**Product**
A six-axis collaborative robot arm for MIG welding, sold from a catalogue to small metal shops and training workshops.

**Why**
Small shops weld short runs of brackets, frames and pipe stubs. They have welders but no robot programmers. The welder should lead the torch along the seam by hand, and the arm should then repeat it.

**What it must do**
- Carry 5 kg at 850 mm from the base axis, with the torch and its holder counted in.
- Move each joint at up to 180°/s.
- Turn every joint 360° either way, so that a pipe can be welded all round. The elbow needs 140° either way.
- Sense hand forces at the tool up to 50 N. The grip must stand a sideways pull of 150 N.
- Hold its pose when power fails: no joint at rest may sink more than 1.5°.

**Where it works**
- On a welding table, among spatter, grinding dust and splashes: IP54.
- Nothing along the arm may catch a sleeve or a workpiece. The torch's own hose is excepted.

**What it must fit**
- Table: four M8 bolts and two 8 mm pins on a 132 mm circle.
- Tool face: ISO 9409-1-50-4-M6.
- Torch: a bought air-cooled 350 A torch with a 38 mm barrel.
- Our control box: 48 V, 8 A, or 12 A for one second. Typical draw is 200 W.

**Limits**
- Arm without torch: at most 25 kg.
- A workshop can exchange a joint with hand tools.
- 5,000 a year, at a middle price.
- We are a robot maker with our own foundry and machine shop. We cannot age-harden castings; they must go out for it.

## Design

**What the load asks of each joint**

The worst pose is the arm stretched out level. The payload gives 5 × 9.81 × 0.85 = 42 N m at the shoulder. I estimate the links beyond it at 8.1, 2.9, 1.4, 1.3 and 0.4 kg, with centres 0.21, 0.66, 0.82, 0.92 and 0.92 m out. They add about 62 N m, so the shoulder holds about 104 N m.

The wrist needs far less. With 5 kg at the flange the lever to wrist 1 is at most √(99.7² + 99.6²) = 141 mm. That gives 6.9 N m, and the wrist's own weight adds about 1.7.

**Two joint sizes, three of each**

One size for all six would be simplest. But a large joint weighs about 2.4 kg more than a small one. Three of them in the wrist would add 7.2 × 9.81 × 0.85 = 60 N m at the shoulder, which has almost nothing to spare. Six small joints fail at once, since their gear is rated for 14 N m.

So base, shoulder and elbow share a 116 mm housing, and the three wrist joints a 76 mm one. Shoulder to elbow is 425 mm, elbow to wrist 392.2 mm, and the last wrist axis lies 99.7 mm further. With these in line, the flange is 917 mm from the shoulder axis.

Motors and gears in the base, with belts along the arm, would lighten it. The elbow needs about 41 N m, and on the 35 mm radius that fits inside the upper tube a belt would pull 1.2 kN, with its stretch in the load path. Each joint therefore has its own motor.

**Gear, motor and bearing**

A two-stage planetary gear is cheaper, but 5 arc minutes of play is 1.2 mm at 850 mm, as much as the thickness of the 1.2 mm welding wire. I use bought hollow strain wave gears of 101:1, size 25 and size 14, each with one crossed roller bearing to carry the next link.

The large gear is rated for 108 N m on average and the drive is limited to 150; the small one has 14 and 28. It is of a high-torque type, at a higher price, because the torch asks up to 12 N m of wrist 1 and a standard gear of this size is rated for 11. The frameless motors give 1.8 and 0.27 N m. Through the gears, before losses, that is 182 and 27 N m, so the gear sets the rating. At 180°/s the motor turns at 30 × 101 = 3,030 rpm.

**Holding the arm when power fails**

A friction brake for 150 N m needs 1.5 N m at the motor. With two faces at 35 mm radius and friction of 0.3, a magnet would have to overcome 71 N in every large joint. Instead, a light spring lifts a pin into the path of a six-toothed steel wheel, and a small solenoid, held at 2 W or 1 W, keeps it down. The price is lost motion: 60° between teeth, divided by 101, is at most 0.59° at the joint. Three teeth would make a lighter wheel, but give 1.19°.

At speed the pin would stop the motor dead, so the wheel slips on its hub between bronze washers. In a large joint the slip torque is 450 N × 2 faces × 0.10 to 0.15 × 20 mm × 101, or 180 to 270 N m. That is above the drive's 150, so the wheel holds any normal load. An arm that falls onto the next tooth asks more. Each large clutch is therefore tested, and if it slips below 210 N m, shims of up to 0.5 mm under its spring raise the 450 N to as much as 520. The model shows a clutch of middle friction, which needs none.

**Wires that turn a whole turn**

Drives in the control box would send 18 motor wires, plus brake and encoder wires, through the base joint's 13 mm bore. A round drive board under each joint's cap reduces this to 48 V and one data pair. Up to the elbow each pole has two AWG22 wires, because all six joints share 8 A.

The wires run inside the links and through the hollow shafts. Grips on both sides of each joint keep the twist off the plugs. At the shoulder one turn twists them by 2,810°/m, and they bear 2,990.

**Links and their connections**

Fifteen thousand housings of each size a year pay for dies, so these are cast in A356 and machined. One wrist housing has a longer side neck. The elbow piece is hollow and wider inside than its ports, so it is a gravity die casting on a sand core.

The upper tube is turned in one piece from 6061-T6, 86 mm across with a 5.5 mm wall. The payload bends it by only about 0.07 mm at the load: 31 N m on 286 mm of tube with I = 1.13 × 10⁶ mm⁴, seen 640 mm away.

Bolted flanges would need a ring of screws outside the 116 mm housing or access from within. Instead, two V rims are drawn together by a split 7075-T6 clamp with two M5 screws, under a rubber ring. Each screw pulls 4.4 kN. If that pull were even all round, with friction of 0.15, the faces would meet with 31 kN. This loads the 3 mm rims to about 110 MPa, and the smaller rim at the forearm to about 140 MPa, where as-cast A356 is likely to yield. The castings with such rims therefore go out for T6 treatment before machining.

The wrists are smaller, so there a spigot sits in a lip with six radial M3 screws.

**Feeling the hand**

Reading force from motor current costs nothing, but each newton metre of friction in the shoulder hides 1.2 N at the tool. Torque sensors in six joints mean six sets of gauges. One sensing flange behind the tool face does the job: a 7075-T6 hub on four 5 × 7 mm spokes, with silicon gauges.

The red grip bears only on parts beyond this sensor, so the hand's whole force passes through it. A pull of 150 N at the grip's far end, 135 mm from the spokes, gives 20 N m and about 108 MPa at a spoke's root, where 7075-T6 yields at about 500.

**Grip and torch bracket**

Two 25 × 8 mm struts lean 20° inside the moulded PC-ABS grip. An aluminium foot, rod and leg carry a split holder for the 38 mm barrel. Two dowels, or a tongue in a groove, set the angle of each joint, so that a removed bracket points the same way again. The torch's turn in its holder is set by hand.

**Base, sealing and assembly**

The base is turned from 6061-T6, with pockets for the M8 bolts and a gland for the lead. Its hollow is closed by a stamped cover on foam. Foam gaskets seal the joint caps, and rubber lips run on PET rings at the turning gaps.

Each joint is built and tested as a unit. Base, shoulder, tube, elbow and forearm are clamped together, the wrists screwed on, and the wires threaded before the caps close. To exchange a large joint, the rubber rings are rolled back, the caps opened, the wires unplugged and the clamps at both its ends taken off. Plugs on wires that pass a wire tube are fitted after threading, so they must come off too.

**Check against the brief**

- **Payload:** not shown yet at the shoulder. For 5 kg held still with its centre at the flange, 850 mm out, it needs about 104 of 108 N m, but on estimated weights; the links must be weighed, and lightened if they bring it above 108. Wrist 1 meets it with 8.6 of 14. Further out the margin goes: at 958 mm, with the wrist bent for the longest lever, the shoulder needs about 109 N m, so the load there must be smaller. With the torch fitted, the 2.4 kg torch set plus 2.6 kg at the flange asks about 12 N m of wrist 1 in its worst pose, below the 14 N m that its gear carries on average.
- **Reach:** met, 917 mm with the arm in line.
- **Speed:** to be tested. Lifting the full load at 180°/s takes 104 × 3.14 = 327 W before losses and about 440 W after the gear's, and the box gives 384 W for all joints, or 576 W for a second. Such moves must be short or slower; the buyer is still to be asked whether that will do.
- **Travel:** met by the drives, 360° either way, and about 160° at the elbow, where the wrist would meet the shoulder. Missed at the shoulder on a table, which the elbow touches with the upper arm about 14° below level. The controller stops the shoulder with the upper arm level, where a hand's 100 mm still fits under the elbow (162.5 − 59.4 = 103 mm); is that travel enough for the buyer? The wrists' free travel depends on the pose, most of all with the torch fitted; the poses for a weld all round a pipe are still to be worked out. The shoulder wires have only 6 % in hand, so a twist test must show that they last.
- **Force sensing to 50 N:** to be tested.
- **150 N on the grip:** met in the flange's spokes; the shell is to be tested. At the grip's far end this pull puts 33 N m on wrist 2, above its 28 N m drive limit, so the joint gives way.
- **Power failure:** met by this sum for a joint at rest. The gap between teeth gives at most 0.59° a joint. Even with 109 N m, the shoulder falls through it with 109 × 0.0104 = 1.1 J, and against 210 − 109 = 101 N m the wheel could slip 0.64° more, before friction: 1.2° in all. With three teeth and a slip torque of 180 N m, a shoulder that carries 104 N m could sink 1.19 + 1.6 = 2.8°. At speed the pin has little more than a third of the time to rise between six teeth that it would have between three, so the drives first slow a moving joint to a third of full speed, on the power it feeds back. A joint whose drive fails at speed isn't slowed, so the teeth may knock its pin back and the arm may fall; this risk is still open, and before release such a joint needs another way to be slowed, such as a relay that shorts its motor's windings. The sink and stops from full speed are to be tested too.
- **IP54:** to be tested, and so is what spatter does to the plastic caps and rubber rings.
- **Nothing to catch:** met along the arm; missed at the tool, where a short button lead and the torch's thin control lead lie outside. A hood on the grip must cover the button lead without touching anything behind the sensor, and a sleeve must hold the control lead against the torch. Still to be worked out are the hood's fixing and its gap round the plug, which a pull of 150 N on the grip must not close, and the control lead's bend where it leaves the torch.
- **Table, tool face and torch fits:** met, with M8 and 8 mm pin holes on a 132 mm circle, four M6 threads on 50 mm, and a 38 mm bore.
- **Control box:** 48 V and the 8 A limit are met by the wiring, with 2 × 6.6 A a pole, and the box's move planning; the typical 200 W is to be tested.
- **Mass:** met, estimated at 20.6 of 25 kg without the torch set.
- **Joint exchange with hand tools:** to be tested. Clamps and radial screws open with a key, but some plugs must be taken off their wires and fitted again. The clamps' grip against 150 N m of twist, and 270 when a brake's clutch slips, is to be tested, since friction lowers their pull away from the screws.
- **Volume:** not shown yet. The dies suit 5,000 arms a year, but our machining hours for them are still to be added up.
- **Middle price:** not costed; prices for bought parts and T6 treatment are still to be got.

The model that follows has neither the hood nor the sleeve yet, nor the other way to slow a joint whose drive fails, and I will release it only with all three.

design.py (build123d, millimetres) builds the pieces and their assembly, and ends with product, the parts list, where each made piece names the folder of its shop programs. Its other words: bodies: what moves as one, the first standing still; joins: how the copies of a body hold; joints: a tree, each at 0 in the pose drawn; stops: copies that meet at the end of a range; couples: gears, screws, belts and cables; followers: pushed along until they touch; springs: their two ends; order: each copy with the way it comes from, and how far; show: about six seconds of the product at work; stands: false if it is held, hung or bolted down; mounted: what a wall, door or bench holds; yearly: how many are made in a year; spec: the ratings, loads, sizes and flows of such a product; drives: what moves each axis; tools: tool points with their payload; harnesses: wires and cables with their ends, holds and runs, cut to length; tolerances: datums, sizes and fits that matter, by piece. Part 1 of 3:

FILE: design.py
"""Six-axis collaborative arm, 5 kg at 850 mm, with a hand-guiding mount and a MIG torch."""

import functools
import math
from collections import namedtuple
from types import SimpleNamespace

from build123d import *


# ---------------------------------------------------------------- axes and pose
SHOULDER_HEIGHT, UPPER_LENGTH, FOREARM_LENGTH = 162.5, 425, 392.2
UPPER_OFFSET, FOREARM_SETBACK = 138, 131
WRIST_1_OFFSET, WRIST_2_OFFSET, FLANGE_OFFSET = 133.3, 99.7, 99.6
POSE = {"base": 0, "shoulder": 33.5, "elbow": 52, "wrist 1": 11, "wrist 2": 127.5, "wrist 3": -60}  # from the upright arm
TRAVEL, JOINT_SPEED, RATIO = 360, 180, 101

# ---------------------------------------------------------------- fits, threads and draft
BEARING_FIT, SLIP, BOND, PIN_PLAY = 0.005, 0.02, 0.025, 0.03  # on the radius
GEAR_PLAY, SPLINE_PILOT = 0.005, 3.5  # H6/h6 seats centre the wave generator on the gear's axis
HUB_GROWTH = {"Large": 0.01, "Small": 0.005}  # more press, on the radius, for an aluminium hub that runs warm on a steel shaft
KEY_PLAY = 0.1  # across a key pin or a tongue, in the piece that slides onto it
DOWEL_POSITION, FLANGE_POSITION = 0.015, 0.02  # zones of the holes of a pair of dowels, and of pin and register at the tool face
LEAD_IN = 0.4
DIE_DRAFT, RIB_DRAFT = 1, 2
PITCH = {2: 0.4, 2.5: 0.45, 3: 0.5, 4: 0.7, 5: 0.8, 6: 1, 8: 1.25}
DRILL_POINT = 140
BOARD_T, SLIDE_RING_T = 1.6, 0.5
GASKET_T, GASKET_GAP = 3, 2  # closed-cell foam, squeezed by a third behind the lip of the cap
BAND_STRETCH, BAND_SQUEEZE = 0.01, 0.5  # share of a flat ring's bore; what it presses on the shoulders of a fixed connection
SEAL_LIP, SEAL_LIP_BEND = 2.5, 0.7  # at a turning joint a lip lies bent on the slide ring
RUNNING_GAP = 0.5  # from the slide ring to the metal that turns past it
SLIDE_RING_CLEAR = 0.7  # its bore stands back from the gear seat, behind the lead-in

# ---------------------------------------------------------------- clamped connections: two V rims in a split ring
VEE_TIP, VEE_ROOT, VEE_HEIGHT, NECK_WIDTH = 2.3, 3, 2.5, 5.5
PILOT_HEIGHT, PILOT_WALL, RECESS_DEPTH = 2.5, 3, 3
CLAMP_WIDTH, CLAMP_GAP, CLAMP_SEAT, CLAMP_PLAY, CLAMP_POCKET = 10.5, 2, 10, 0.4, 8.8  # the screws take 4 N m, and pull with 4.4 kN
CLAMP_NOTCH_R = 2
BAND_LAND = 1.5  # beyond a large clamp its rubber ring seals on a closed land, and stands on a shoulder
VEE = SimpleNamespace(pilot_r=38, key_r=40.7, neck_r=43.5, screw_r=50, clamp_r=56.5, band_r=58.3)
FOREARM_VEE = SimpleNamespace(pilot_r=29, key_r=31.7, neck_r=34.5, screw_r=41, clamp_r=47.5, band_r=49.3)

# ---------------------------------------------------------------- screwed connections: a spigot in a lip
SPIGOT_R, SPIGOT_BORE_R, SPIGOT_LENGTH = 32, 27.5, 7.2
LIP_R, LIP_LENGTH, LIP_KEY_R, LIP_SCREWS = 36.3, 7.5, 34.2, 6
LIP_SCREW_HEAD, LIP_SCREW_SUNK = 5.5, 0.15
WRIST_BAND_R = 38.3


class Module(SimpleNamespace):
    """Sizes of a joint. Z runs from the output to the cap, X into the side port, and the two axes cross at the origin."""

    def __init__(self, **sizes):
        super().__init__(**sizes)
        self.mouth = self.band_edge + SLIDE_RING_T
        self.inner_race = self.spline + self.spline_w
        self.outer_race = self.inner_race + self.race_step
        self.hat = self.outer_race + self.race_w
        self.end_plate = self.hat + self.hat_t
        self.shoulder = self.end_plate + self.end_plate_t
        self.web = self.shoulder + self.web_t
        self.stack_top = self.stack + self.stack_w
        self.bush_top = self.sleeve_top + BUSH_PROUD
        self.pin_head = self.bush_top + 0.5
        self.spring = self.pin_head - self.pin_length - self.shoulder
        self.star = self.pin_head + self.pin_head_h + 1
        self.collar = self.star - self.friction_t - self.clutch_t
        self.clip = self.star + self.star_t + self.friction_t
        self.hub_top = self.motor_ring + self.ring_w - RING_WEB
        self.plate = self.motor_ring + self.head_h
        self.plate_top = self.plate + self.plate_t
        self.tube_top = self.plate_top + OUTPUT_TRACK + RING_HUB_W
        self.board = self.plate_top + BOARD_STANDOFF
        self.board_top = self.board + BOARD_T
        self.front_bearing = self.spline - self.bearing_w
        self.bearing_lip = self.end_plate - 1
        self.rear_bearing = self.bearing_lip - self.bearing_w
        self.bearing_hub = self.rear_bearing - self.bore_clip.thickness - CLIP_EDGE
        self.tube_shoulder = self.front_bearing - PRELOAD_T
        self.tube_foot = self.tube_shoulder - self.tube_seat

    __hash__ = object.__hash__


BOARD_STANDOFF, TUBE_BOSS_WALL = 8, 3
RELIEF_R, RELIEF_BORE_R, RELIEF_GRIP, PORT_GROMMET_R = 4, 2.6, 3, 3
SnapRing = namedtuple("SnapRing", "thickness width depth")  # without lugs; depth is that of its groove
SHAFT_CLIP, CLIP_PLAY, CLIP_EDGE = SnapRing(1.2, 1.5, 0.3), 0.1, 2
BUSH_WALL, BUSH_PROUD = 1, 1  # hardened guide of the brake pin; it spreads the blow of a stop from full speed
PIN_HEAD_CLEAR = 0.25  # round the brake pin's head, where the housing's wall is milled away for it
PRELOAD_T, PRELOAD_FREE = 1.5, 3  # fitted and free height of the motor bearings' wave washer
WAVES, WAVE_DRAWN_IN = 3, 0.2
CLUTCH_KEY_R = 1.5
RING_WEB, RING_HUB_WALL, RING_HUB_W, OUTPUT_TRACK, RING_NOSE = 1.5, 3.5, 3, 3.5, 0.5  # encoder rings
SET_SCREW_ANGLES, TUBE_FLAT = (160, 250), 0.3
HEAT_PAD, HEAT_PAD_AT = (40, 15), (0, -29.5)  # under the bridge of a large drive board
HEAD_DEPTH, HEAD_WIDTH, HEAD_T, HEAD_GAP, HEAD_SCREWS = 7, 20, 2, 0.4, (-7.8, 4.5)  # encoder read head

LARGE = Module(
    name="Large", radius=58, port_r=57.5, port=64, blend=5, face=-68.5, band_edge=-62.7, band_skirt=NECK_WIDTH + BAND_LAND, rim=35.5, slant=21,
    top=61, tilt=10, crown=10, cap_draft=1.5, cap_wall=2.5, posts=(45, 135, 225, 315), post_r=48, post_screw=3, cap_standoffs=(18, 6, 6, 18),
    bore_r=55, floor=-65.5, web_t=4, rib_w=8, pin_rib_w=20, rib_top=2, sleeve_r=45.5, sleeve_top=13, window=(6, 30, 22),  # housing
    spline=-54, spline_w=12, spline_r=42.5, teeth_r=32, race_step=2, race_w=20, race_r=44, hat_t=3, end_plate_t=5,  # size 25 gear
    screw=4, gear_screw_r=51, gear_screws=12, gear_screw_length=35, output_screw_r=38.5, output_screws=12, output_screw_length=25,
    journal_r=12.5, bearing_r=18.5, bearing_w=7, ball_r=14.4, seal_r=16, seal_w=4, cam_seat_r=14, shaft_bore_r=9.5, press=0.025,
    bore_clip=SnapRing(1.2, 2.3, 0.5),
    tube_r=9, tube_bore_r=6.5, tube_end_r=8.5, tube_seat=9, tube_bearing=("6703", 11.5, 4), preload_strip=0.5, preload_newtons=70,
    stator_r=42.5, rotor_r=26.5, rotor_bore_r=21, stack=-7, stack_w=18, end_turn=3,
    star_seat_r=17.5, star_r=43.5, star_t=2, star_ring_r=23.5, star_blend=4, star_hole_r=27, star_hole_d=8,
    clip_t=1.5, clip_depth=1, collar_r=22.5, friction_t=0.5, clutch_t=4.5, clutch_free=7.7, clutch_strip=0.9, clutch_newtons=450,
    pin_angle=90, pin_r=47.5, pin_d=6, pin_head_d=17, pin_head_h=2, pin_length=18.5, pin_vent=2, stroke=3, spring_free=13, spring_wire=0.4,
    solenoid_r=46, solenoid_d=15, solenoid_h=18, nose=(8, 0.75), plunger_d=3,
    motor_ring=22, ring_r=20, ring_w=4, ring_screw_r=13.5, head_h=5, head_angle=200, lead_angle=270,
    plate_r=53, plate_t=3, board_r=52, notch_r=40.5, notch_w=17.5, bus_d=2.6, relief_h=14, fence_w=30, bus_sockets=((20, 0, 0), (37, 163, 343)),
)
SMALL = Module(
    name="Small", radius=38, port_r=37.5, port=47.4, blend=7, face=-52.3, band_edge=-44.8, band_skirt=0, rim=23.5, slant=19,
    top=52, tilt=5, crown=10, cap_draft=3.5, cap_wall=2, posts=(60, 180, 300), post_r=30, post_screw=2.5, cap_standoffs=(14, 14, 14),
    bore_r=35, floor=-44.8, web_t=3, rib_w=6.5, pin_rib_w=22, rib_top=2, sleeve_r=27.5, sleeve_top=6.5, window=(6, 22, 14),  # housing
    spline=-36.5, spline_w=7, spline_r=25, teeth_r=18, race_step=1.5, race_w=14.5, race_r=27, hat_t=2, end_plate_t=3,  # size 14 gear
    screw=3, gear_screw_r=32, gear_screws=8, gear_screw_length=25, output_screw_r=22, output_screws=8, output_screw_length=16,
    journal_r=7.5, bearing_r=12, bearing_w=5, ball_r=8.95, seal_r=10.5, seal_w=2, cam_seat_r=8.5, shaft_bore_r=5.5, press=0.02,
    bore_clip=SnapRing(1, 1.75, 0.3),
    tube_r=5, tube_bore_r=3, tube_end_r=4.5, tube_seat=7, tube_bearing=("679", 7, 3), preload_strip=0.3, preload_newtons=35,
    stator_r=25, rotor_r=15, rotor_bore_r=12, stack=-5, stack_w=10, end_turn=2.5,
    star_seat_r=10, star_r=26.1, star_t=1.2, star_ring_r=14.5, star_blend=1.5, star_hole_r=16, star_hole_d=5,
    clip_t=1.2, clip_depth=0.5, collar_r=13.5, friction_t=0.5, clutch_t=3.5, clutch_free=5.5, clutch_strip=0.45, clutch_newtons=125,
    pin_angle=135, pin_r=29, pin_d=4, pin_head_d=13, pin_head_h=1.5, pin_length=11.5, pin_vent=1.5, stroke=2.5, spring_free=8.7, spring_wire=0.25,
    solenoid_r=28, solenoid_d=10, solenoid_h=14, nose=(5, 0.5), plunger_d=2,
    motor_ring=14, ring_r=13, ring_w=3, ring_screw_r=7.6, head_h=3.5, head_angle=215, lead_angle=270,
    plate_r=33.5, plate_t=2.5, board_r=33.5, notch_r=26, notch_w=9, bus_d=1.9, relief_h=16, fence_w=12, bus_sockets=((27, 324, 90), (22.5, 100, 340)),
)
LONG_PORT = WRIST_1_OFFSET - UPPER_OFFSET + FOREARM_SETBACK + SMALL.face  # wrist 2 stands off on a longer neck
PORT_WALL = 4
CAP_PROUD, CAP_SEAM, BEAD_PROUD, BEAD_HEIGHT, LABEL_WIDTH = 0.4, 0.7, 1.4, 6, 14
BEAD_BLEND, WELL_BLEND = 3, 1.2
STAR_TEETH = 6  # a loaded joint sinks little before it meets a tooth; the pin has time to rise between them up to a third of full speed
TOOTH_TIP, FLANK_DEPTH = 1.5, 3  # the pin's head bears on the middle of the flank
FLANK_ANGLE, TOOTH_TAPER = 35, 20  # half angles of a tooth, at its flanks and behind them
FENCE_T, FENCE_GAP = 3, 1  # a wall between the star wheel and the bus
LEAD_NOTCH = 10

# ---------------------------------------------------------------- base, tubes and elbow
BASE_R, BASE_TOP_R, BASE_FOOT, BASE_BOLT_R, BASE_BOLT_HOLE = 74.5, LARGE.port_r, 18, 66, 8.5
BASE_FACE = SHOULDER_HEIGHT + LARGE.face
BASE_POCKET_R, BASE_POCKET_AT, BASE_POCKET_FLARE = 8.5, BASE_BOLT_R, 50  # seats an ISO 7089 M8 washer
BASE_ROOM_R, BASE_ROOM_HEIGHT, BASE_LOBE_R, BASE_LOBE_AT, BASE_LOBE_HEIGHT = 48, 80, 30, 36, 26
COVER_R, COVER_T, COVER_SEAT, COVER_PLAY, COVER_SCREW_R = 59, 2, 2.2, 0.3, 54.5
BASE_GASKET_W, BASE_GASKET_T, BASE_GASKET_GAP = 3.5, 2, 1.4  # closed-cell foam, squeezed by 30 %
GLAND_HEIGHT, GLAND_SEAT = 11, 73.5
EARTH_R, LUG_T, BASE_CABLE = 58, 0.8, 6.6
UPPER_R, UPPER_BORE_R, UPPER_FLARE_R, UPPER_FLARE = 43, 37.5, 57, (10, 25)
UPPER_TUBE = UPPER_LENGTH - 2 * (LARGE.port + NECK_WIDTH)
ELBOW_R, ELBOW_PORT_R, ELBOW_PORT, ELBOW_WALL = 49.5, 48.5, 60, 4
ELBOW_FACE = FOREARM_SETBACK + LARGE.face
FOREARM_R, FOREARM_TUBE_BORE_R, FOREARM_BORE_R, FOREARM_FLARE_R, FOREARM_FLARE = 37, 31.5, 28.5, 48, (11, 22)
FOREARM_TUBE = FOREARM_LENGTH - ELBOW_PORT - NECK_WIDTH - SMALL.port

# ---------------------------------------------------------------- sensing flange; its face is ISO 9409-1-50-4-M6 at z = 0
ISO_PILOT_R, ISO_BOLT_R, ISO_RECESS_R, ISO_RECESS, ISO_PIN = 31.5, 25, 15.75, 6.2, 6
SENSOR_R, SENSOR_FRONT, SENSOR_FLEXURE, TOOL_PLATE_T = 37.5, -10, 7, 8.7
SENSOR_BACK = -FLANGE_OFFSET - SMALL.face
SENSOR_FLOOR = SENSOR_FRONT - SENSOR_FLEXURE
SENSOR_HUB_R, SENSOR_SCREW_R, SENSOR_WINDOW_W, SENSOR_CORNER = 13, 9.5, 6, 2.1
SPOKE_W, SPOKE_END, LEAF_T, LEAF_LENGTH, LEAF_SLOT = 5, 23, 1.5, 16, 2
SENSOR_SEAL_T = 2  # closed-cell foam, squeezed by 35 %
TOOL_BOARD_R, TOOL_BOARD_BORE_R, TOOL_POST_R, TOOL_STANDOFF, TIE_POST = 26, 6.5, 22.5, 6, 14
SOCKET_Z, SOCKET_SEAT, SOCKET_FLAT = -31, 36, (14, 20, 3.5)

# ---------------------------------------------------------------- mount, bracket and torch
MOUNT_TURN, MOUNT_LEAN, MOUNT_LENGTH = -45, 20, 122
DISC_R, DISC_T, DISC_PILOT, DISC_GROOVE_R, DISC_GROOVE_W, SHELL_RIB = 34, 8, 4, 32, 2.5, 1.5
STRUT_W, STRUT_T, STRUT_Y, STRUT_END, STRUT_PIN_X = 25, 8, 10, 116, 8.5
DOWEL_D, DOWEL_LENGTH, DOWEL_HOLE = 3, 8, 5  # two dowels locate each butt joint of mount and bracket
MOUNT_OFFSET = (STRUT_END - DISC_T) * math.tan(math.radians(MOUNT_LEAN))
SHELL_WALL, SHELL_COLLAR = 2.5, -14
SHELL_ROWS = [(-3, -7, 47, 41), (110, 36.5, 44.5, 41)]  # z, centre, half length, half width
SPINE_R, SPINE_PROUD, SPINE_LENGTH, DIMPLE_R, DIMPLE_AT = 7, 3, 100, 2.5, (-49, 0, -5.5)  # a rib along the seam, and a dimple in the ledge over it
SHELL_SCREWS = [(-26, 31), (60, 95)]  # x, z; from the far side
BUTTON_AT, GROMMET_AT = (34, 60), (10, 50)  # z, angle
FOOT_R, FOOT_SPIGOT_R, FOOT_TIP_R, FOOT_RING, FOOT_END, FOOT_BEVEL = 38.5, 36.5, 23, 146, 197, 154
ROD_R, ROD_FLAT, ROD_FROM, ROD_TO, ROD_SCREWS = 10, 6, 38, 96, (47.5, 57.5)
ROD_PIN_Y, ROD_TONGUE = 5, 4  # the rod's end has two flats, and is keyed in a groove across the leg
ROD_Z = FOOT_END + ROD_FLAT
LEG_T, LEG_W, LEG_FROM, LEG_SCREW_Y, LEG_PIN_Y = 10, 25, 191, 5, 10
TORCH_AT, TORCH_LEAN = (136, 0, 282), 13
HOLDER_R, HOLDER_BORE_R, HOLDER_W, HOLDER_LUG, HOLDER_SCREW_X, HOLDER_PINCH_R, HOLDER_SLIT = 29, 19, 18, 44, 39, 24, 2.5
NECK_R, NECK_STRAIGHT, NECK_BEND_R, NECK_BEND, NECK_END = 8, 82, 50, 45, 17
NECK_SEAT, NECK_COLLAR_R, NECK_COLLAR_T, NECK_KEY_W, NECK_KEY_LENGTH = 19, 11, 3, 4, 6  # the nut draws the collar home, and the key sets the bend
THIN_CABLE, TORCH_PLUG_AT, TORCH_PLUG_LEAN = 3, (32, 0, -258), 207
GUARD_FROM, GUARD_COILS, GUARD_PITCH, GUARD_R, GUARD_WIRE = -226, 12, 9.5, 17.5, 5

# ---------------------------------------------------------------- frames
ORIGIN, FLIP = Location(), Rot(180, 0, 0)


def frame(origin, x, z):
    return Plane(origin, x_dir=x, z_dir=z).location


def up(z):
    return Pos(0, 0, z)


def turn(angle):
    return Rot(0, 0, angle)


def polar(r, angle, z=0):
    return turn(angle) * Pos(r, 0, z)


def circle_of(count, r, z, first=None):
    """Evenly spaced places; the first stands half a step from X unless it is given."""
    return [polar(r, (180 / count if first is None else first) + k * 360 / count, z) for k in range(count)]


def radial(place):
    return place * Rot(0, 90, 0)


def side_port(x):
    """A connection on a housing's side: Z points out of the port, X to its key."""
    return radial(Pos(x, 0, 0))


def next_wrist(joint, distance, angle):
    return joint * up(-distance) * turn(angle) * frame((0, 0, 0), (0, 0, 1), (1, 0, 0))


def slope(angle):
    return math.tan(math.radians(angle))


J1 = up(SHOULDER_HEIGHT) * turn(POSE["base"] - 90)
J2 = J1 * frame((UPPER_OFFSET, 0, 0), (0, 0, 1), (1, 0, 0)) * turn(POSE["shoulder"])
J3 = J2 * Pos(UPPER_LENGTH, 0, 0) * turn(180)
ELBOW = J3 * up(-FOREARM_SETBACK) * turn(180 + POSE["elbow"])
J4 = ELBOW * Pos(FOREARM_LENGTH, 0, 0) * Rot(0, 180, 0)
J5 = next_wrist(J4, LONG_PORT - SMALL.face, POSE["wrist 1"])
J6 = next_wrist(J5, WRIST_2_OFFSET, POSE["wrist 2"])
FLANGE = J6 * up(-FLANGE_OFFSET) * turn(POSE["wrist 3"]) * FLIP
MOUNT = FLANGE * turn(MOUNT_TURN)
TORCH_ON_MOUNT = Pos(TORCH_AT) * Rot(0, -TORCH_LEAN, 0)
TORCH = MOUNT * TORCH_ON_MOUNT
TORCH_PLUG = TORCH * Pos(TORCH_PLUG_AT) * Rot(0, TORCH_PLUG_LEAN, 0) * turn(180)
NECK_TIP = Pos(-NECK_BEND_R, 0, NECK_STRAIGHT) * Rot(0, -NECK_BEND, 0) * Pos(NECK_BEND_R, 0, NECK_END)

ELBOW_PORTS = [up(ELBOW_FACE), side_port(ELBOW_PORT + NECK_WIDTH) * turn(180)]
CLAMPED = [up(BASE_FACE), *(j * side_port(LARGE.port + NECK_WIDTH) for j in (J1, J2, J3)), ELBOW * ELBOW_PORTS[0]]
FOREARM = ELBOW * ELBOW_PORTS[1]
SENSOR_PORT = up(SENSOR_BACK) * FLIP
SCREWED = [J4 * side_port(SMALL.port), J5 * side_port(LONG_PORT), J6 * side_port(SMALL.port), FLANGE * SENSOR_PORT]
LARGE.joints, LARGE.outputs = [J1, J2, J3], [CLAMPED[k] * up(-LARGE.face) for k in (0, 1, 4)]
SMALL.joints, SMALL.outputs = [J4, J5, J6], [port * up(-SMALL.face) for port in SCREWED[1:]]
LARGE.turning_ports, SMALL.turning_ports = [J1], [J5, J6]  # housings with another joint right at the side port

# ---------------------------------------------------------------- features
# Holes that are alike. Each place has Z pointing out of the metal; kind is drill, flat, ream, tap or sink.
Holes = namedtuple("Holes", "name places kind d depth through pitch", defaults=(False, None))


def outline(points):
    """A sketch through (u, v) corners; a third number rounds that corner."""
    with BuildSketch() as sketch:
        with BuildLine():
            Polyline(*[p[:2] for p in points], close=True)
        make_face()
        for u, v, r in (p for p in points if len(p) == 3):
            fillet(sketch.vertices().sort_by_distance((u, v, 0))[0], r)
    return sketch.sketch


def spin(points, at=ORIGIN, mode=Mode.ADD):
    """Revolves (radius, z) corners about the Z axis of a place."""
    revolve(at * Plane.XZ.location * outline(points), at.z_axis, mode=mode)


def prism(sketch, z0, z1, at=ORIGIN, mode=Mode.ADD):
    extrude(at * up(z0) * sketch, z1 - z0, dir=at.z_axis.direction, mode=mode)


def ring(r0, r1, z0, z1):
    return [(r0, z0), (r1, z0), (r1, z1), (r0, z1)]


def hexagon(across):
    return outline([tuple(p.position)[:2] for p in circle_of(6, across / math.sqrt(3), 0)])


def oblong(length, width, r=0):
    return outline([(a * length / 2, b * width / 2, r)[:3 if r else 2] for a, b in ((-1, -1), (1, -1), (1, 1), (-1, 1))])


def drafted(length, width, r, z0, z1, draft, at=ORIGIN, mode=Mode.ADD):
    """A block with these sizes at z1 that widens toward z0."""
    grow = abs(z1 - z0) * slope(draft)
    loft([at * up(z0) * oblong(length + 2 * grow, width + 2 * grow, r and r + grow), at * up(z1) * oblong(length, width, r)], ruled=True, mode=mode)


def tap_drill(holes):
    """Pitch, core diameter and drilled depth of tapped holes."""
    pitch = holes.pitch or PITCH[holes.d]
    return pitch, round(holes.d - pitch, 2), holes.depth + (0 if holes.through else 2 * pitch)


def drill(*groups):
    for holes in groups:
        r, depth = holes.d / 2, holes.depth
        corners = [(0, 0), (r, 0), (r - depth * (holes.kind == "sink"), -depth)]
        if holes.kind == "tap" and not holes.through:
            _, core, depth = tap_drill(holes)
            r = core / 2
            corners += [(r, -holes.depth), (r, -depth)]
        pointed = holes.kind in ("drill", "ream", "tap") and not holes.through
        corners.append((0, -depth - pointed * r / slope(DRILL_POINT / 2)))
        cutter = turned(corners)
        add([place * turn(45) * cutter for place in holes.places], mode=Mode.SUBTRACT)


def turned(points, *holes):
    with BuildPart() as part:
        spin(points)
        drill(*holes)
    return part.part


def from_below(places):
    return [place * FLIP for place in places]


def vee_rim(vee, face, way):
    """From the mating face over the V rim to the back of its neck; way is the side on which the metal lies."""
    tip = vee.neck_r + VEE_HEIGHT
    return [(tip, face), (tip, face + way * VEE_TIP), (vee.neck_r, face + way * VEE_ROOT), (vee.neck_r, face + way * NECK_WIDTH)]


def vee_pilot(vee, face):
    r, top = vee.pilot_r - SLIP, face + PILOT_HEIGHT
    return [(vee.pilot_r - PILOT_WALL, top), (r - LEAD_IN, top), (r, top - LEAD_IN), (r, face)]


def recess(r, face, depth):
    """From the floor of a recess out to its chamfered mouth."""
    return [(r, face + depth), (r, face + math.copysign(LEAD_IN, depth)), (r + LEAD_IN, face)]


def spigot(r, root, tip):
    """From the root of a spigot to its chamfered tip."""
    return [(r, root), (r, tip - math.copysign(LEAD_IN, tip - root)), (r - LEAD_IN, tip)]


def vee_port(vee):
    return [*vee_pilot(vee, 0), *vee_rim(vee, 0, -1), (vee.pilot_r - PILOT_WALL, -NECK_WIDTH)]


def band_land(face, shoulder_r):
    """From the back of a large V rim's neck over the rubber ring's land, and up its shoulder."""
    back = face - NECK_WIDTH
    return [(VEE.clamp_r, back), (VEE.clamp_r, back - BAND_LAND), (shoulder_r, back - BAND_LAND)]


def cut_band_land(port):
    spin([*band_land(0, VEE.band_r), (VEE.band_r, -NECK_WIDTH)], port, Mode.SUBTRACT)


def vee_key(vee, *ports, play=0):
    return Holes("key pin", [port * Pos(vee.key_r, 0, 0) for port in ports], "ream", 3 + play, 5)


def dowel_holes(places):
    return Holes("dowels", places, "ream", DOWEL_D, DOWEL_HOLE)


def lip_key(port, play=0):
    return Holes("key pin", [port * Pos(LIP_KEY_R, 0, 0)], "ream", 2 + play, 4)


def lip_places(port, r):
    return [port * radial(p) for p in circle_of(LIP_SCREWS, r, LIP_LENGTH / 2)]


def spigot_holes(port):
    return [Holes("lip screws", lip_places(port, SPIGOT_R), "tap", 3, SPIGOT_R - SPIGOT_BORE_R + 0.5, True), lip_key(port)]


def lip_holes(port):
    head = LIP_SCREW_HEAD + 2 * LIP_SCREW_SUNK
    return [Holes("lip screws", lip_places(port, LIP_R), "drill", 3.2, LIP_R - SPIGOT_R + 0.5, True),
            Holes("lip screws", lip_places(port, LIP_R), "sink", head, 2), lip_key(port * FLIP, KEY_PLAY)]


# ---------------------------------------------------------------- joint housing and cap
def rim_plane(m, lift=0):
    """The slanted end of a housing, highest over the side port."""
    return Plane(up(m.rim) * Rot(0, -m.slant, 0) * up(lift))


def post_places(m, z):
    return [polar(m.post_r, angle, z) for angle in m.posts]


def pin_place(m, z):
    return polar(m.pin_r, m.pin_angle, z)


def solenoid_place(m, z):
    return polar(m.solenoid_r, m.pin_angle, z)


def gear_places(m, z):
    return circle_of(m.gear_screws, m.gear_screw_r, z)


def output_places(m, z):
    return circle_of(m.output_screws, m.output_screw_r, z)


@functools.cache
def housing_skin(m, port, stock=0):
    with BuildPart() as skin:
        spin(ring(0, m.radius, m.mouth, 2 * m.radius), turn(180))
        spin(ring(0, m.port_r, 0, port), side_port(0) * turn(90))
        fillet(skin.edges().filter_by(GeomType.BSPLINE), m.blend)
        split(bisect_by=rim_plane(m, stock), keep=Keep.BOTTOM)
    return skin.part


def post_outline(m, top):
    r = m.post_screw + 0.2
    return [(0, m.sleeve_top), (r + (m.plate - m.sleeve_top) * slope(RIB_DRAFT), m.sleeve_top), (r + (m.plate - top) * slope(RIB_DRAFT), top), (0, top)]


@functools.cache
def rear_room(m):
    """The hollow under the cap: it runs down round the stator sleeve, between the ribs, to the web."""
    high, low, drop = 1.5 * m.radius, m.bore_r - (m.radius - m.web) * slope(DIE_DRAFT), (m.sleeve_top - m.web) * slope(RIB_DRAFT)
    with BuildPart() as room:
        spin([(0, m.sleeve_top), (m.sleeve_r, m.sleeve_top), (m.sleeve_r + drop, m.web, 1.5), (low, m.web, 1.5),
              (m.bore_r + (high - m.radius) * slope(DIE_DRAFT), high), (0, high)], turn(75))
        span, middle = m.radius - m.stator_r, (m.radius + m.stator_r) / 2
        for place in circle_of(m.gear_screws, middle, 0):
            drafted(span, m.rib_w, 0, m.shoulder, m.rib_top, RIB_DRAFT, place, Mode.SUBTRACT)
        for angle, width in [*((a, m.rib_w) for a in m.posts), (m.pin_angle, m.pin_rib_w)]:
            drafted(span, width, 0, m.shoulder, m.sleeve_top, RIB_DRAFT, polar(middle, angle), Mode.SUBTRACT)
        fence = m.star_r + FENCE_GAP
        drafted(FENCE_T, m.fence_w, 1, m.shoulder, m.clip + 0.5, DIE_DRAFT, Pos(fence + FENCE_T / 2, 0, 0), Mode.SUBTRACT)
        drafted(FENCE_T, m.fence_w - 2, 0, m.shoulder, m.sleeve_top, DIE_DRAFT, Pos(fence, 0, 0), Mode.SUBTRACT)
        if m is LARGE:  # the thick motor leads leave through a notch in the sleeve, well under the star wheel
            drafted(LEAD_NOTCH, LEAD_NOTCH, 0, m.sleeve_top + 1, m.stack_top - 2, RIB_DRAFT, polar(m.stator_r + 1, m.lead_angle))
    return room.part


def port_bore(m, port):
    """Radius and outer end of the side port's throat."""
    return (VEE.pilot_r - PILOT_WALL, port + NECK_WIDTH + PILOT_HEIGHT) if m is LARGE else (SPIGOT_BORE_R, port + SPIGOT_LENGTH)


@functools.cache
def port_room(m, port):
    """The hollow of the side port, down to the barrel, and the window through which the wires pass."""
    (bore, end), (low, high, width), far = port_bore(m, port), m.window, 2 * m.radius
    with BuildPart() as room:
        spin([(0, 0), (m.port_r - PORT_WALL, 0), (m.port_r - PORT_WALL, port - PORT_WALL, 3), (0, port - PORT_WALL)], side_port(0))
        if port < m.radius + 3 * PORT_WALL:  # a short port is solid where it meets the barrel's crest
            prism(oblong(2 * far, 0.55 * m.radius), -far, far, mode=Mode.SUBTRACT)
        spin(ring(0, bore, 0, end), side_port(0))
        spin(ring(0, m.radius, -far, far), turn(180), Mode.SUBTRACT)
        drafted(high - low, width, 5, m.radius + 1, m.bore_r - 4, RIB_DRAFT, up((low + high) / 2) * side_port(0))
    return room.part


def housing_bore(m):
    """Gear seat, shoulder, stator seat and the lip on which the stator stops."""
    lip = m.stator_r - 1
    return [*recess(m.bore_r, m.mouth, m.shoulder - m.mouth)[::-1], *recess(m.stator_r, m.shoulder, m.stack_top - m.shoulder)[::-1], (lip, m.stack_top), (lip, m.sleeve_top)]


def barrel_wall(m):
    """Its thickness on the side port's axis."""
    return m.radius - m.bore_r + m.radius * slope(DIE_DRAFT)


def bush_d(m):
    return m.pin_d + 2 * BUSH_WALL


def housing_holes(m, port):
    return SimpleNamespace(
        front=[Holes("gear screws", from_below(gear_places(m, m.shoulder)), "tap", m.screw, m.outer_race + m.gear_screw_length - m.shoulder + 1.2)],
        rear=[Holes("standoffs", post_places(m, m.plate), "tap", m.post_screw, 7)],
        brake=[Holes("brake bush", [pin_place(m, m.sleeve_top)], "ream", bush_d(m), m.sleeve_top - m.shoulder, True)],
        pin_room=Holes("room for the brake pin's head", [pin_place(m, m.top)], "flat", m.pin_head_d + 2 * PIN_HEAD_CLEAR, m.top - m.sleeve_top),
        bus=[Holes("port grommet", [side_port(m.radius + 1)], "drill", 2 * PORT_GROMMET_R, barrel_wall(m) + 1.5, True)],
        port=[vee_key(VEE, side_port(port + NECK_WIDTH))] if m is LARGE else spigot_holes(side_port(port)))


def make_housing(m, port):
    holes = housing_holes(m, port)
    with BuildPart() as housing:
        add(housing_skin(m, port))
        if m is LARGE:
            spin(vee_port(VEE), side_port(port + NECK_WIDTH))
            cut_band_land(side_port(port + NECK_WIDTH))
        else:
            spin([(SPIGOT_BORE_R, 0), *spigot(SPIGOT_R - SLIP, 0, SPIGOT_LENGTH), (SPIGOT_BORE_R, SPIGOT_LENGTH)], side_port(port))
        add(rear_room(m), mode=Mode.SUBTRACT)
        add(port_room(m, port), mode=Mode.SUBTRACT)
        spin([(0, m.mouth), *housing_bore(m), (0, m.sleeve_top)], mode=Mode.SUBTRACT)
        for place in post_places(m, 0):
            spin(post_outline(m, m.plate), place)
        drill(*holes.front, *holes.rear, *holes.brake, holes.pin_room, *holes.bus, *holes.port)
    return housing.part


def cap_cone(m, proud):
    """Outline and place of a cone that stands equally proud all round the slanted rim."""
    side = [(m.radius + proud - (z - m.rim) * slope(m.cap_draft), z) for z in (0, 2 * m.top)]
    return [(0, 0), *side, (0, 2 * m.top)], Pos(m.radius * slope(m.slant) * slope(m.cap_draft), 0, 0)


@functools.cache
def gasket_room(m):
    with BuildPart() as room:
        spin(*cap_cone(m, 0))
        split(bisect_by=rim_plane(m, GASKET_GAP), keep=Keep.BOTTOM)
    return room.part


@functools.cache
def cap_dome(m, inset=0):
    with BuildPart() as dome:
        spin(*cap_cone(m, CAP_PROUD - inset))
        split(bisect_by=Plane(up(m.top) * Rot(0, -m.tilt, 0) * up(-inset)), keep=Keep.BOTTOM)
        fillet(dome.faces().sort_by(Axis.Z)[-1].edges(), m.crown - inset)
    return dome.part


def cap_seats(m):
    """Where the heads of the cap screws bear."""
    return [place * up(length + m.cap_wall) for place, length in zip(post_places(m, m.board_top), m.cap_standoffs)]


def cap_well(m, wall=0, floor=0):
    r = m.post_screw + 0.3 + wall
    return [(0, -floor), (r, -floor), (r + 20 * slope(RIB_DRAFT), 20), (0, 20)]


def make_cap(m):
    with BuildPart() as bead:
        spin(*cap_cone(m, BEAD_PROUD))
        split(bisect_by=rim_plane(m, CAP_SEAM + BEAD_HEIGHT), keep=Keep.BOTTOM)
        fillet(bead.faces().sort_by(Axis.Z)[-1].edges(), BEAD_BLEND)
    with BuildPart() as label:  # raised field on the tall side of a wrist cap
        spin(*cap_cone(m, CAP_PROUD + 0.4))
        drafted(10, LABEL_WIDTH, 0, 0, m.top - m.crown - 6, RIB_DRAFT, Pos(-m.radius, 0, 0), Mode.INTERSECT)
    with BuildPart() as room:
        add(cap_dome(m, m.cap_wall))
        for seat in cap_seats(m):  # bosses, tied to the wall
            r = m.post_screw + 1.9
            drafted(4 * r, 2 * r, r - 0.5, 20, -m.cap_wall, RIB_DRAFT, seat * Pos(r, 0, 0), Mode.SUBTRACT)
    with BuildPart() as cap:
        add(cap_dome(m))
        add(bead.part)
        fillet(cap.edges(Select.NEW), BEAD_BLEND)
        for seat in cap_seats(m):
            spin(cap_well(m), seat, Mode.SUBTRACT)
            fillet(cap.edges(Select.NEW), WELL_BLEND)
        if m is SMALL:
            add(label.part)
        split(bisect_by=rim_plane(m, CAP_SEAM), keep=Keep.TOP)
        add(room.part, mode=Mode.SUBTRACT)
        add(gasket_room(m), mode=Mode.SUBTRACT)
        drill(Holes("cap screws", cap_seats(m), "drill", m.post_screw + 0.4, m.cap_wall, True))
    return cap.part


def gasket_axes(m):
    """Half axes of the gasket's outer and inner ellipse."""
    return [(r / math.cos(math.radians(m.slant)), r) for r in (m.radius - 0.3, m.bore_r - 0.5)]


def make_gasket(m):
    outer, inner = gasket_axes(m)
    with BuildPart() as gasket:
        with BuildSketch():
            Ellipse(*outer)
            Ellipse(*inner, mode=Mode.SUBTRACT)
        extrude(amount=GASKET_T)
    return gasket.part


def slide_ring_radii(m):
    return m.bore_r + SLIDE_RING_CLEAR, m.radius + 0.2


def make_slide_ring(m):
    return turned(ring(*slide_ring_radii(m), 0, SLIDE_RING_T))


def band_bore(seat_r):
    return round(seat_r * (1 - BAND_STRETCH), 1)  # as moulded, before it is stretched on


def band_outline(seat_r, outer_r, width):
    return [(band_bore(seat_r), 0), (outer_r, 0, 0.5), (outer_r, width + BAND_SQUEEZE, 0.5), (band_bore(seat_r), width + BAND_SQUEEZE)]


def lip_band_outline(seat_r, outer_r, m):
    tip = m.band_skirt + m.band_edge - m.face + SEAL_LIP_BEND
    heel = tip - SEAL_LIP
    return [(band_bore(seat_r), 0), (outer_r, 0, 0.5), (outer_r, heel, 2), (outer_r - 0.8, tip), (outer_r - 1.7, tip), (outer_r - 1, heel), (band_bore(seat_r), heel)]


BANDS = {"Large": band_outline(VEE.clamp_r, VEE.band_r, 2 * NECK_WIDTH + BAND_LAND), "Forearm": band_outline(FOREARM_VEE.clamp_r, FOREARM_VEE.band_r, 2 * NECK_WIDTH),
         "Small": band_outline(LIP_R, WRIST_BAND_R, LIP_LENGTH),
         "Large lip": lip_band_outline(VEE.clamp_r, VEE.band_r, LARGE), "Small lip": lip_band_outline(LIP_R, WRIST_BAND_R, SMALL)}


def make_flat_ring(size):
    return turned(BANDS[size])


def clamp_groove(vee):
    """Half of the V groove: its flank lies on the rim, its floor and its lips stand clear."""
    rise = CLAMP_PLAY * (VEE_ROOT - VEE_TIP) / VEE_HEIGHT
    return [(vee.neck_r + CLAMP_PLAY, VEE_ROOT - rise), (vee.neck_r + VEE_HEIGHT + CLAMP_PLAY, VEE_TIP - rise)]


def clamp_screw_place(vee):
    return Pos(vee.screw_r, CLAMP_SEAT, 0) * Rot(-90, 0, 0)


def clamp_holes(vee):
    return [Holes("screw", [Pos(vee.screw_r, CLAMP_GAP / 2, 0) * Rot(90, 0, 0)], "drill", 5.5, CLAMP_SEAT - CLAMP_GAP / 2, True),
            Holes("thread", [Pos(-vee.screw_r, CLAMP_GAP / 2, 0) * Rot(90, 0, 0)], "tap", 5, 10.5)]


def clamp_pocket(vee):
    """The screw's head lies far enough round the ring for a web to stand between its counterbore and the V groove."""
    depth = vee.clamp_r / 2
    return Holes("screw head", [clamp_screw_place(vee) * up(depth)], "flat", CLAMP_POCKET, depth)


def clamp_notch(vee):
    """Inner corner of the flat that takes the feather edge off the counterbore."""
    return vee.screw_r + 3.3, CLAMP_SEAT + 0.5


def make_clamp(vee):
    half, groove, (x, y) = CLAMP_WIDTH / 2, clamp_groove(vee), clamp_notch(vee)
    with BuildPart() as clamp:
        spin([(groove[0][0], -half), (vee.clamp_r, -half), (vee.clamp_r, half), (groove[0][0], half), *groove, *((r, -z) for r, z in groove[::-1])])
        split(bisect_by=Plane.ZX.offset(CLAMP_GAP / 2), keep=Keep.TOP)
        prism(outline([(x, y, CLAMP_NOTCH_R), *ring(x, vee.clamp_r, y, vee.clamp_r)[1:]]), -half, half, mode=Mode.SUBTRACT)
        drill(*clamp_holes(vee), clamp_pocket(vee))
    return clamp.part


# ---------------------------------------------------------------- inside a joint
def output_seats(m):
    """The gear's side of the output flange: pilot for the circular spline, the seat in which the front bearing slides, and the wire tube's seat."""
    return [*recess(m.spline_r + GEAR_PLAY, m.spline + SPLINE_PILOT, -SPLINE_PILOT)[::-1], *recess(m.bearing_r + GEAR_PLAY, m.spline, m.tube_shoulder - m.spline)[::-1],
            (m.tube_end_r, m.tube_shoulder), (m.tube_end_r, m.tube_foot)]


def output_boss(m):
    return [(m.tube_end_r + TUBE_BOSS_WALL, z) for z in (m.tube_foot, m.floor)]


def output_recess(m):
    return recess(VEE.pilot_r if m is LARGE else SPIGOT_R, m.face, m.floor - m.face)


def output_outside(m):
    if m is LARGE:
        return [*vee_rim(VEE, m.face, 1)[:-1], (VEE.neck_r, m.spline + SPLINE_PILOT)]
    web, hub, lip_end = m.bore_r - RUNNING_GAP, m.spline_r + 1.5, m.band_edge - RUNNING_GAP
    return [(LIP_R, m.face), (LIP_R, lip_end), (web, lip_end), (web, m.floor + 3), (hub, m.floor + 3), (hub, m.spline + SPLINE_PILOT)]


def output_screw_seat(m):
    return m.floor + m.screw + 0.3


def output_holes(m):
    start = m.face if m is LARGE else m.floor
    places = from_below(output_places(m, start))
    return SimpleNamespace(
        screws=[Holes("output screws", places, "drill", {3: 3.4, 4: 4.5}[m.screw], m.spline - start, True),
                Holes("output screw heads", places, "flat", SOCKET_HEAD[m.screw][0] + 0.5, output_screw_seat(m) - start)],
        port=[vee_key(VEE, up(m.face) * FLIP, play=KEY_PLAY)] if m is LARGE else lip_holes(up(m.face)))


def make_output_flange(m):
    holes = output_holes(m)
    return turned([*output_boss(m), *output_recess(m), *output_outside(m), *output_seats(m)], *holes.screws, *holes.port)


def gear_clearance(m, z, depth):
    return Holes("gear screws", gear_places(m, z), "drill", {3: 3.4, 4: 4.5}[m.screw], depth, True)


def end_plate_outside(m):
    hub = m.bearing_r + 3
    return [*spigot(m.bore_r - GEAR_PLAY, m.end_plate, m.shoulder)[::-1], (hub, m.end_plate), (hub, m.bearing_hub)]


def end_plate_seats(m):
    """The bearing's seat, and the shaft seal's seat behind a lip."""
    lip, seal = m.seal_r - 1, m.shoulder - m.seal_w
    return [*recess(m.bearing_r - BEARING_FIT, m.bearing_hub, m.bearing_lip - m.bearing_hub)[::-1], (lip, m.bearing_lip), (lip, seal)], recess(m.seal_r, m.shoulder, -m.seal_w)


def bore_groove(m):
    """The rear bearing is the fixed one: each of its rings lies between a shoulder and a snap ring, and takes the wave generator's thrust both ways."""
    return ring(m.bearing_r - 1, m.bearing_r + m.bore_clip.depth, m.rear_bearing - m.bore_clip.thickness, m.rear_bearing + CLIP_PLAY)  # for a snap ring type SB


def shaft_groove(m):
    return ring(m.journal_r - SHAFT_CLIP.depth, m.journal_r + 1, m.bearing_lip - CLIP_PLAY, m.bearing_lip + SHAFT_CLIP.thickness)  # for a snap ring type SW


def make_end_plate(m):
    bearing, seal = end_plate_seats(m)
    with BuildPart() as plate:
        spin([*end_plate_outside(m), *bearing, *seal])
        spin(bore_groove(m), mode=Mode.SUBTRACT)
        drill(gear_clearance(m, m.shoulder, m.end_plate_t))
    return plate.part


def hub_foot(m):
    return m.shoulder + 2


def shaft_step(m):
    return hub_foot(m) - 0.5


def hub_bore_r(m):
    return m.journal_r - 0.5


def hub_seat_r(m):
    return hub_bore_r(m) + m.press + HUB_GROWTH[m.name]


def shaft_halves(m, stock=0):
    """The motor shaft from each end up to the collar on which the wave generator stops."""
    journal, collar, cam = m.journal_r + BEARING_FIT + stock, m.cam_seat_r + 1, m.cam_seat_r + m.press + stock
    front = [*spigot(journal, m.spline, m.front_bearing)[::-1], *spigot(cam, m.inner_race - 1, m.spline)[::-1], (collar, m.inner_race - 1)]
    rear = [*spigot(hub_seat_r(m) + stock, shaft_step(m), m.stack_top)[::-1], (journal - 0.2, shaft_step(m)), (journal, shaft_step(m) - 0.6), (journal, m.rear_bearing),
            (m.cam_seat_r, m.rear_bearing), (m.cam_seat_r, m.inner_race + 1), (collar, m.inner_race + 1)]
    return front, rear


def make_motor_shaft(m):
    front, rear = shaft_halves(m)
    with BuildPart() as shaft:
        spin([(m.shaft_bore_r, m.front_bearing), *front, *rear[::-1], (m.shaft_bore_r, m.stack_top)])
        spin(shaft_groove(m), mode=Mode.SUBTRACT)
    return shaft.part


def hub_halves(m):
    """The rotor's seat, and the seat of the encoder ring and the clutch, each up to the collar."""
    front = [*spigot(m.rotor_bore_r - BOND, m.stack_top, hub_foot(m))[::-1], (m.collar_r, m.stack_top)]
    rear = [*spigot(m.star_seat_r - 2 * GEAR_PLAY, m.collar, m.hub_top)[::-1], (m.collar_r, m.collar)]
    return front, rear


def hub_bore(m):
    """It is pressed on until its shoulder meets the shaft's end."""
    return [*recess(hub_bore_r(m), hub_foot(m), m.stack_top - hub_foot(m))[::-1], (m.shaft_bore_r, m.stack_top), (m.shaft_bore_r, m.hub_top)]


def ring_screw_places(m, z):
    return circle_of(2, m.ring_screw_r, z)


def hub_keyways(m):
    return Holes("keyways of the friction washers", circle_of(2, m.star_seat_r, m.hub_top, 0), "flat", 2 * CLUTCH_KEY_R, m.hub_top - m.star + m.friction_t + 1)


def hub_holes(m):
    return Holes("encoder ring screws", ring_screw_places(m, m.hub_top), "tap", 2, 4.5)


def clip_groove(m):
    return ring(m.star_seat_r - m.clip_depth, m.star_seat_r, m.clip - CLIP_PLAY, m.clip + m.clip_t)  # DIN 471


def make_rotor_hub(m):
    front, rear = hub_halves(m)
    with BuildPart() as hub:
        spin([*front, *rear[::-1], *hub_bore(m)[::-1]])
        spin(clip_groove(m), mode=Mode.SUBTRACT)
        drill(hub_keyways(m), hub_holes(m))
    return hub.part

def wire_tube_ends(m):
    """The end that is pressed into the output flange, and the seat on which the output's encoder ring holds the tube's bearing against a shoulder."""
    ends = (m.tube_end_r + m.press, m.tube_foot, m.tube_shoulder), (m.tube_end_r - GEAR_PLAY, m.tube_top, m.plate)
    return [[(r - 0.3, tip), (r, tip + math.copysign(0.5, root - tip)), (r, root), (m.tube_r, root)] for r, tip, root in ends]


def make_wire_tube(m):
    front, rear = wire_tube_ends(m)
    with BuildPart() as tube:
        spin([(m.tube_bore_r, m.tube_foot), *front, *rear[::-1], (m.tube_bore_r, m.tube_top)])
        for angle in SET_SCREW_ANGLES:
            prism(oblong(2 * TUBE_FLAT, m.tube_r), -RING_HUB_W, 0, polar(m.tube_end_r, angle, m.tube_top), Mode.SUBTRACT)
    return tube.part


def make_tube_grommet(m):
    r = m.tube_bore_r
    return turned([(r - 0.5, -3), (r + 0.05, -3), (r + 0.05, 0), (m.tube_r + 0.5, 0), (m.tube_r + 0.5, 1), (r - 0.5, 1, 0.8)])


def star_sketch(m):
    """Wedge teeth, blended into a light ring: the pin stops the wheel dead, and teeth and ring spring together under the blow."""
    heel_x, heel_y = m.star_r - FLANK_DEPTH, TOOTH_TIP / 2 + FLANK_DEPTH * slope(FLANK_ANGLE)
    side = [(m.star_r, TOOTH_TIP / 2, m.star_t / 2), (heel_x, heel_y, m.star_t), (m.star_seat_r, heel_y + (heel_x - m.star_seat_r) * slope(TOOTH_TAPER))]
    tooth = outline([*side, *((x, -y, *r) for x, y, *r in side[::-1])])
    with BuildSketch() as star:
        Circle(m.star_ring_r)
        with PolarLocations(0, STAR_TEETH):
            add(tooth)
        fillet([v for v in star.vertices() if abs(math.hypot(v.X, v.Y) - m.star_ring_r) < 0.001], m.star_blend)
    return star.sketch


def star_holes(m):
    return Holes("lightening holes", circle_of(STAR_TEETH, m.star_hole_r, m.star_t, 0), "drill", m.star_hole_d, m.star_t, True)


def star_bore(m):
    return 2 * m.star_seat_r + 0.2


def make_star_wheel(m):
    with BuildPart() as star:
        prism(star_sketch(m), 0, m.star_t)
        Hole(star_bore(m) / 2)
        drill(star_holes(m))
    return star.part


def friction_sketch(m):
    """Two tabs key the washer to the hub, so that the star wheel slips on bronze, and not on the spring or the circlip."""
    with BuildSketch() as bore:
        Circle(star_bore(m) / 2)
        with Locations(*circle_of(2, m.star_seat_r, 0, 0)):
            Circle(CLUTCH_KEY_R - 0.1, mode=Mode.SUBTRACT)
    with BuildSketch() as washer:
        Circle(m.collar_r)
        add(bore.sketch, mode=Mode.SUBTRACT)
    return washer.sketch


def make_friction_washer(m):
    # Fitted with MoS2 paste (friction 0.10 to 0.15); each joint is tested to slip at 210 to 270 N m, a wrist at 30 to 45
    # A large clutch that slips too soon gets shims of up to 0.5 mm under its wave washer
    with BuildPart() as washer:
        prism(friction_sketch(m), 0, m.friction_t)
    return washer.part


def brake_pin_outline(m, stock=0):
    root, *tip = spigot(m.pin_d / 2 - PIN_PLAY + stock, 0, -m.pin_length)
    return [*tip[::-1], (*root, 0.5), (m.pin_head_d / 2, 0), (m.pin_head_d / 2, m.pin_head_h)]


def make_brake_pin(m):
    """Its bore vents the spring's room, so that no air cushion slows it."""
    return turned([(m.pin_vent / 2, -m.pin_length), *brake_pin_outline(m), (m.pin_vent / 2, m.pin_head_h)])


def brake_bush_outlines(m):
    """Outside and bore, each from the top down to the foot, which stands on the end plate."""
    length = m.bush_top - m.shoulder
    return spigot(bush_d(m) / 2 - BOND, length, 0), [(m.pin_d / 2 + 0.3, length), (m.pin_d / 2, length - 0.3), (m.pin_d / 2, 0)]


def make_brake_bush(m):
    outside, bore = brake_bush_outlines(m)
    return turned([*outside, *bore[::-1]])


def spring_outer(m):
    return round(0.8 * m.pin_d, 1)


def make_brake_spring(m):
    return turned(ring(spring_outer(m) / 2 - m.spring_wire, spring_outer(m) / 2, 0, m.spring))


def head_places(m):
    """The motor's read head hangs under the encoder plate, the output's stands on it."""
    r = m.ring_r + HEAD_GAP + HEAD_DEPTH / 2
    return [polar(r, m.head_angle, m.plate) * FLIP, polar(r, m.head_angle, m.plate_top)]


def head_screw_places(m):
    return [head * Pos(0, y, HEAD_T) for head in head_places(m) for y in HEAD_SCREWS]


def wire_notches(m):
    """Angle, innermost radius and width of the ways for the bus, the encoder leads and the motor leads."""
    return [(0, m.notch_r, m.notch_w), (m.head_angle, m.notch_r - 2, 7), (m.lead_angle, m.notch_r, min(m.notch_w - 2, 12))]


def notched_disc(r, hole_r, notches):
    with BuildSketch() as disc:
        Circle(r)
        for angle, inner, width in notches:
            with Locations(polar(inner + r / 2, angle)):
                SlotOverall(r, width, mode=Mode.SUBTRACT)
        fillet([v for v in disc.vertices() if abs(math.hypot(v.X, v.Y) - r) < 0.001], 1.5)
        Circle(hole_r, mode=Mode.SUBTRACT)
    return disc.sketch


def plate_bore_r(m):
    return m.tube_bearing[1] + GEAR_PLAY  # H6: the tube's bearing is located on the tube, and its outer ring is free to slide


def plate_sketch(m):
    return notched_disc(m.plate_r, plate_bore_r(m), wire_notches(m))


def plate_holes(m):
    """The plate floats on its studs until the bearing has centred it on the wire tube."""
    heads = [Pos(p.position.X, p.position.Y, m.plate_t) for p in head_screw_places(m)]
    return [Holes("standoffs", post_places(m, m.plate_t), "drill", m.post_screw + 0.6, m.plate_t, True),
            Holes("solenoid", [solenoid_place(m, m.plate_t)], "tap", m.nose[0], m.plate_t, True, m.nose[1]),
            Holes("read heads", heads, "tap", 2, m.plate_t, True)]


def make_encoder_plate(m):
    with BuildPart() as plate:
        prism(plate_sketch(m), 0, m.plate_t)
        chamfer(plate.faces().sort_by(Axis.Z)[-1].inner_wires()[0].edges(), LEAD_IN)
        drill(*plate_holes(m))
    return plate.part


def board_sketch(m):
    width = m.solenoid_d + 1
    return notched_disc(m.board_r, RELIEF_R, [*wire_notches(m), (m.pin_angle, m.solenoid_r - width / 2, width)])


def board_holes(m):
    return Holes("standoffs", post_places(m, BOARD_T), "drill", m.post_screw + 0.2, BOARD_T, True)


def bus_sockets(m):
    """Places of J1 and J2, with X the way in which the plug comes out."""
    return {f"J{k + 1}": Pos(polar(r, angle, BOARD_T).position) * turn(facing) for k, (r, angle, facing) in enumerate(m.bus_sockets)}


def make_drive_board(m):
    with BuildPart() as board:
        prism(board_sketch(m), 0, BOARD_T)
        drill(board_holes(m), Holes("pegs of the Micro-Fit sockets", [socket * Pos(1.75, 0, 0) for socket in bus_sockets(m).values()], "drill", 3, BOARD_T, True))
    return board.part


def bus_place(m, z):
    return Pos(m.board_r - 3.7, 0, z)


def make_bus_grommet(m):
    """It grips the bus, clear of the star wheel; the housing's wall keeps it in the board's notch."""
    with BuildPart() as grommet:  # the knife cut through which the wires go in has no width
        for lip, z0, z1 in ((0.7, -1, 0), (0.15, 0, BOARD_T), (0.7, BOARD_T, BOARD_T + 1)):
            with BuildSketch(Plane.XY.offset(z0)):
                with Locations((m.notch_r + m.board_r / 2, 0)):
                    SlotOverall(m.board_r + 2 * lip, m.notch_w + 2 * lip)
                Circle(m.bore_r - 0.5, mode=Mode.INTERSECT)
            extrude(amount=z1 - z0)
        with Locations(bus_place(m, 0)):
            Hole(m.bus_d / 2)
    return grommet.part


def make_strain_relief(m):
    """A hollow stalk in the board's middle hole. It grips the bus close under the cap, so that the twist has the joint's whole length, and none reaches the plug."""
    bore, neck, lip, grip = m.bus_d / 2, RELIEF_R + 0.15, RELIEF_R + 0.7, m.relief_h - RELIEF_GRIP
    # The knife cut through which the wires go in has no width
    return turned([(RELIEF_BORE_R, -0.8, 0.5), (neck, -0.8), (lip, 0), (neck, 0), (neck, BOARD_T), (lip, BOARD_T), (RELIEF_R, m.relief_h, 1),
                   (bore, m.relief_h, 0.5), (bore, grip), (RELIEF_BORE_R - grip * slope(RIB_DRAFT), grip - 1)])


# ---------------------------------------------------------------- bought units of a joint
def make_circular_spline(m):
    return turned(ring(m.teeth_r + 0.1, m.spline_r, m.spline, m.inner_race), Holes("", output_places(m, m.inner_race), "drill", m.screw + 0.5, m.spline_w, True))


def make_flexspline(m):
    """Hat type: a thin toothed tube, a diaphragm and a bolting rim."""
    wall, rim, top = m.teeth_r / 40, m.gear_screw_r - m.screw, m.end_plate - 0.6
    return turned([(m.teeth_r - wall, m.spline + 1), (m.teeth_r, m.spline + 1), (m.teeth_r, top - wall), (rim, top - wall), (rim, m.hat), (m.bore_r - GEAR_PLAY, m.hat),
                   (m.bore_r - GEAR_PLAY, m.end_plate), (rim, m.end_plate), (rim, top), (m.teeth_r - wall, top)], gear_clearance(m, m.end_plate, m.hat_t))


def make_wave_generator(m):
    # The cam with its flexible ball bearing is an ellipse by a few tenths
    r, z0, z1, dip = m.teeth_r * 39 / 40 - 0.05, m.spline + 1, m.inner_race - 1, m.spline_w / 8
    inner, outer = 0.8 * m.teeth_r, 0.92 * m.teeth_r
    return turned([(m.cam_seat_r, z0), (inner, z0), (inner, z0 + dip), (outer, z0 + dip), (outer, z0), (r, z0),
                   (r, z1), (outer, z1), (outer, z1 - dip), (inner, z1 - dip), (inner, z1), (m.cam_seat_r, z1)])


def raceway(m, gap):
    middle, roller = (m.outer_race + m.inner_race + m.race_w) / 2, m.race_w / 7
    return [(m.race_r + gap, middle - roller), (m.race_r + gap + roller, middle), (m.race_r + gap, middle + roller)]


def make_inner_race(m):
    top = m.inner_race + m.race_w
    return turned([(m.teeth_r + 1, m.inner_race), (m.race_r, m.inner_race), *raceway(m, 0), (m.race_r, top), (m.teeth_r + 1, top)],
                  Holes("", from_below(output_places(m, m.inner_race)), "flat", m.screw, 2 * m.screw))


def make_outer_race(m):
    gap = 0.04
    return turned([(m.bore_r - GEAR_PLAY, m.outer_race), (m.race_r + gap, m.outer_race), *raceway(m, gap), (m.race_r + gap, m.hat), (m.bore_r - GEAR_PLAY, m.hat)], gear_clearance(m, m.hat, m.race_w))


def ball_bearing_rings(inner, balls, outer, width, ridge):
    middle = width / 2
    track = lambda r: [(r, width), (r, middle + ridge), (r + ridge, middle), (r, middle - ridge), (r, 0)]
    return [turned([(r, 0), (r, width), *track(balls + gap)]) for r, gap in ((inner, 0), (outer, 0.05))]


def make_bearing_rings(m):
    return ball_bearing_rings(m.journal_r, m.ball_r, m.bearing_r, m.bearing_w, 1)
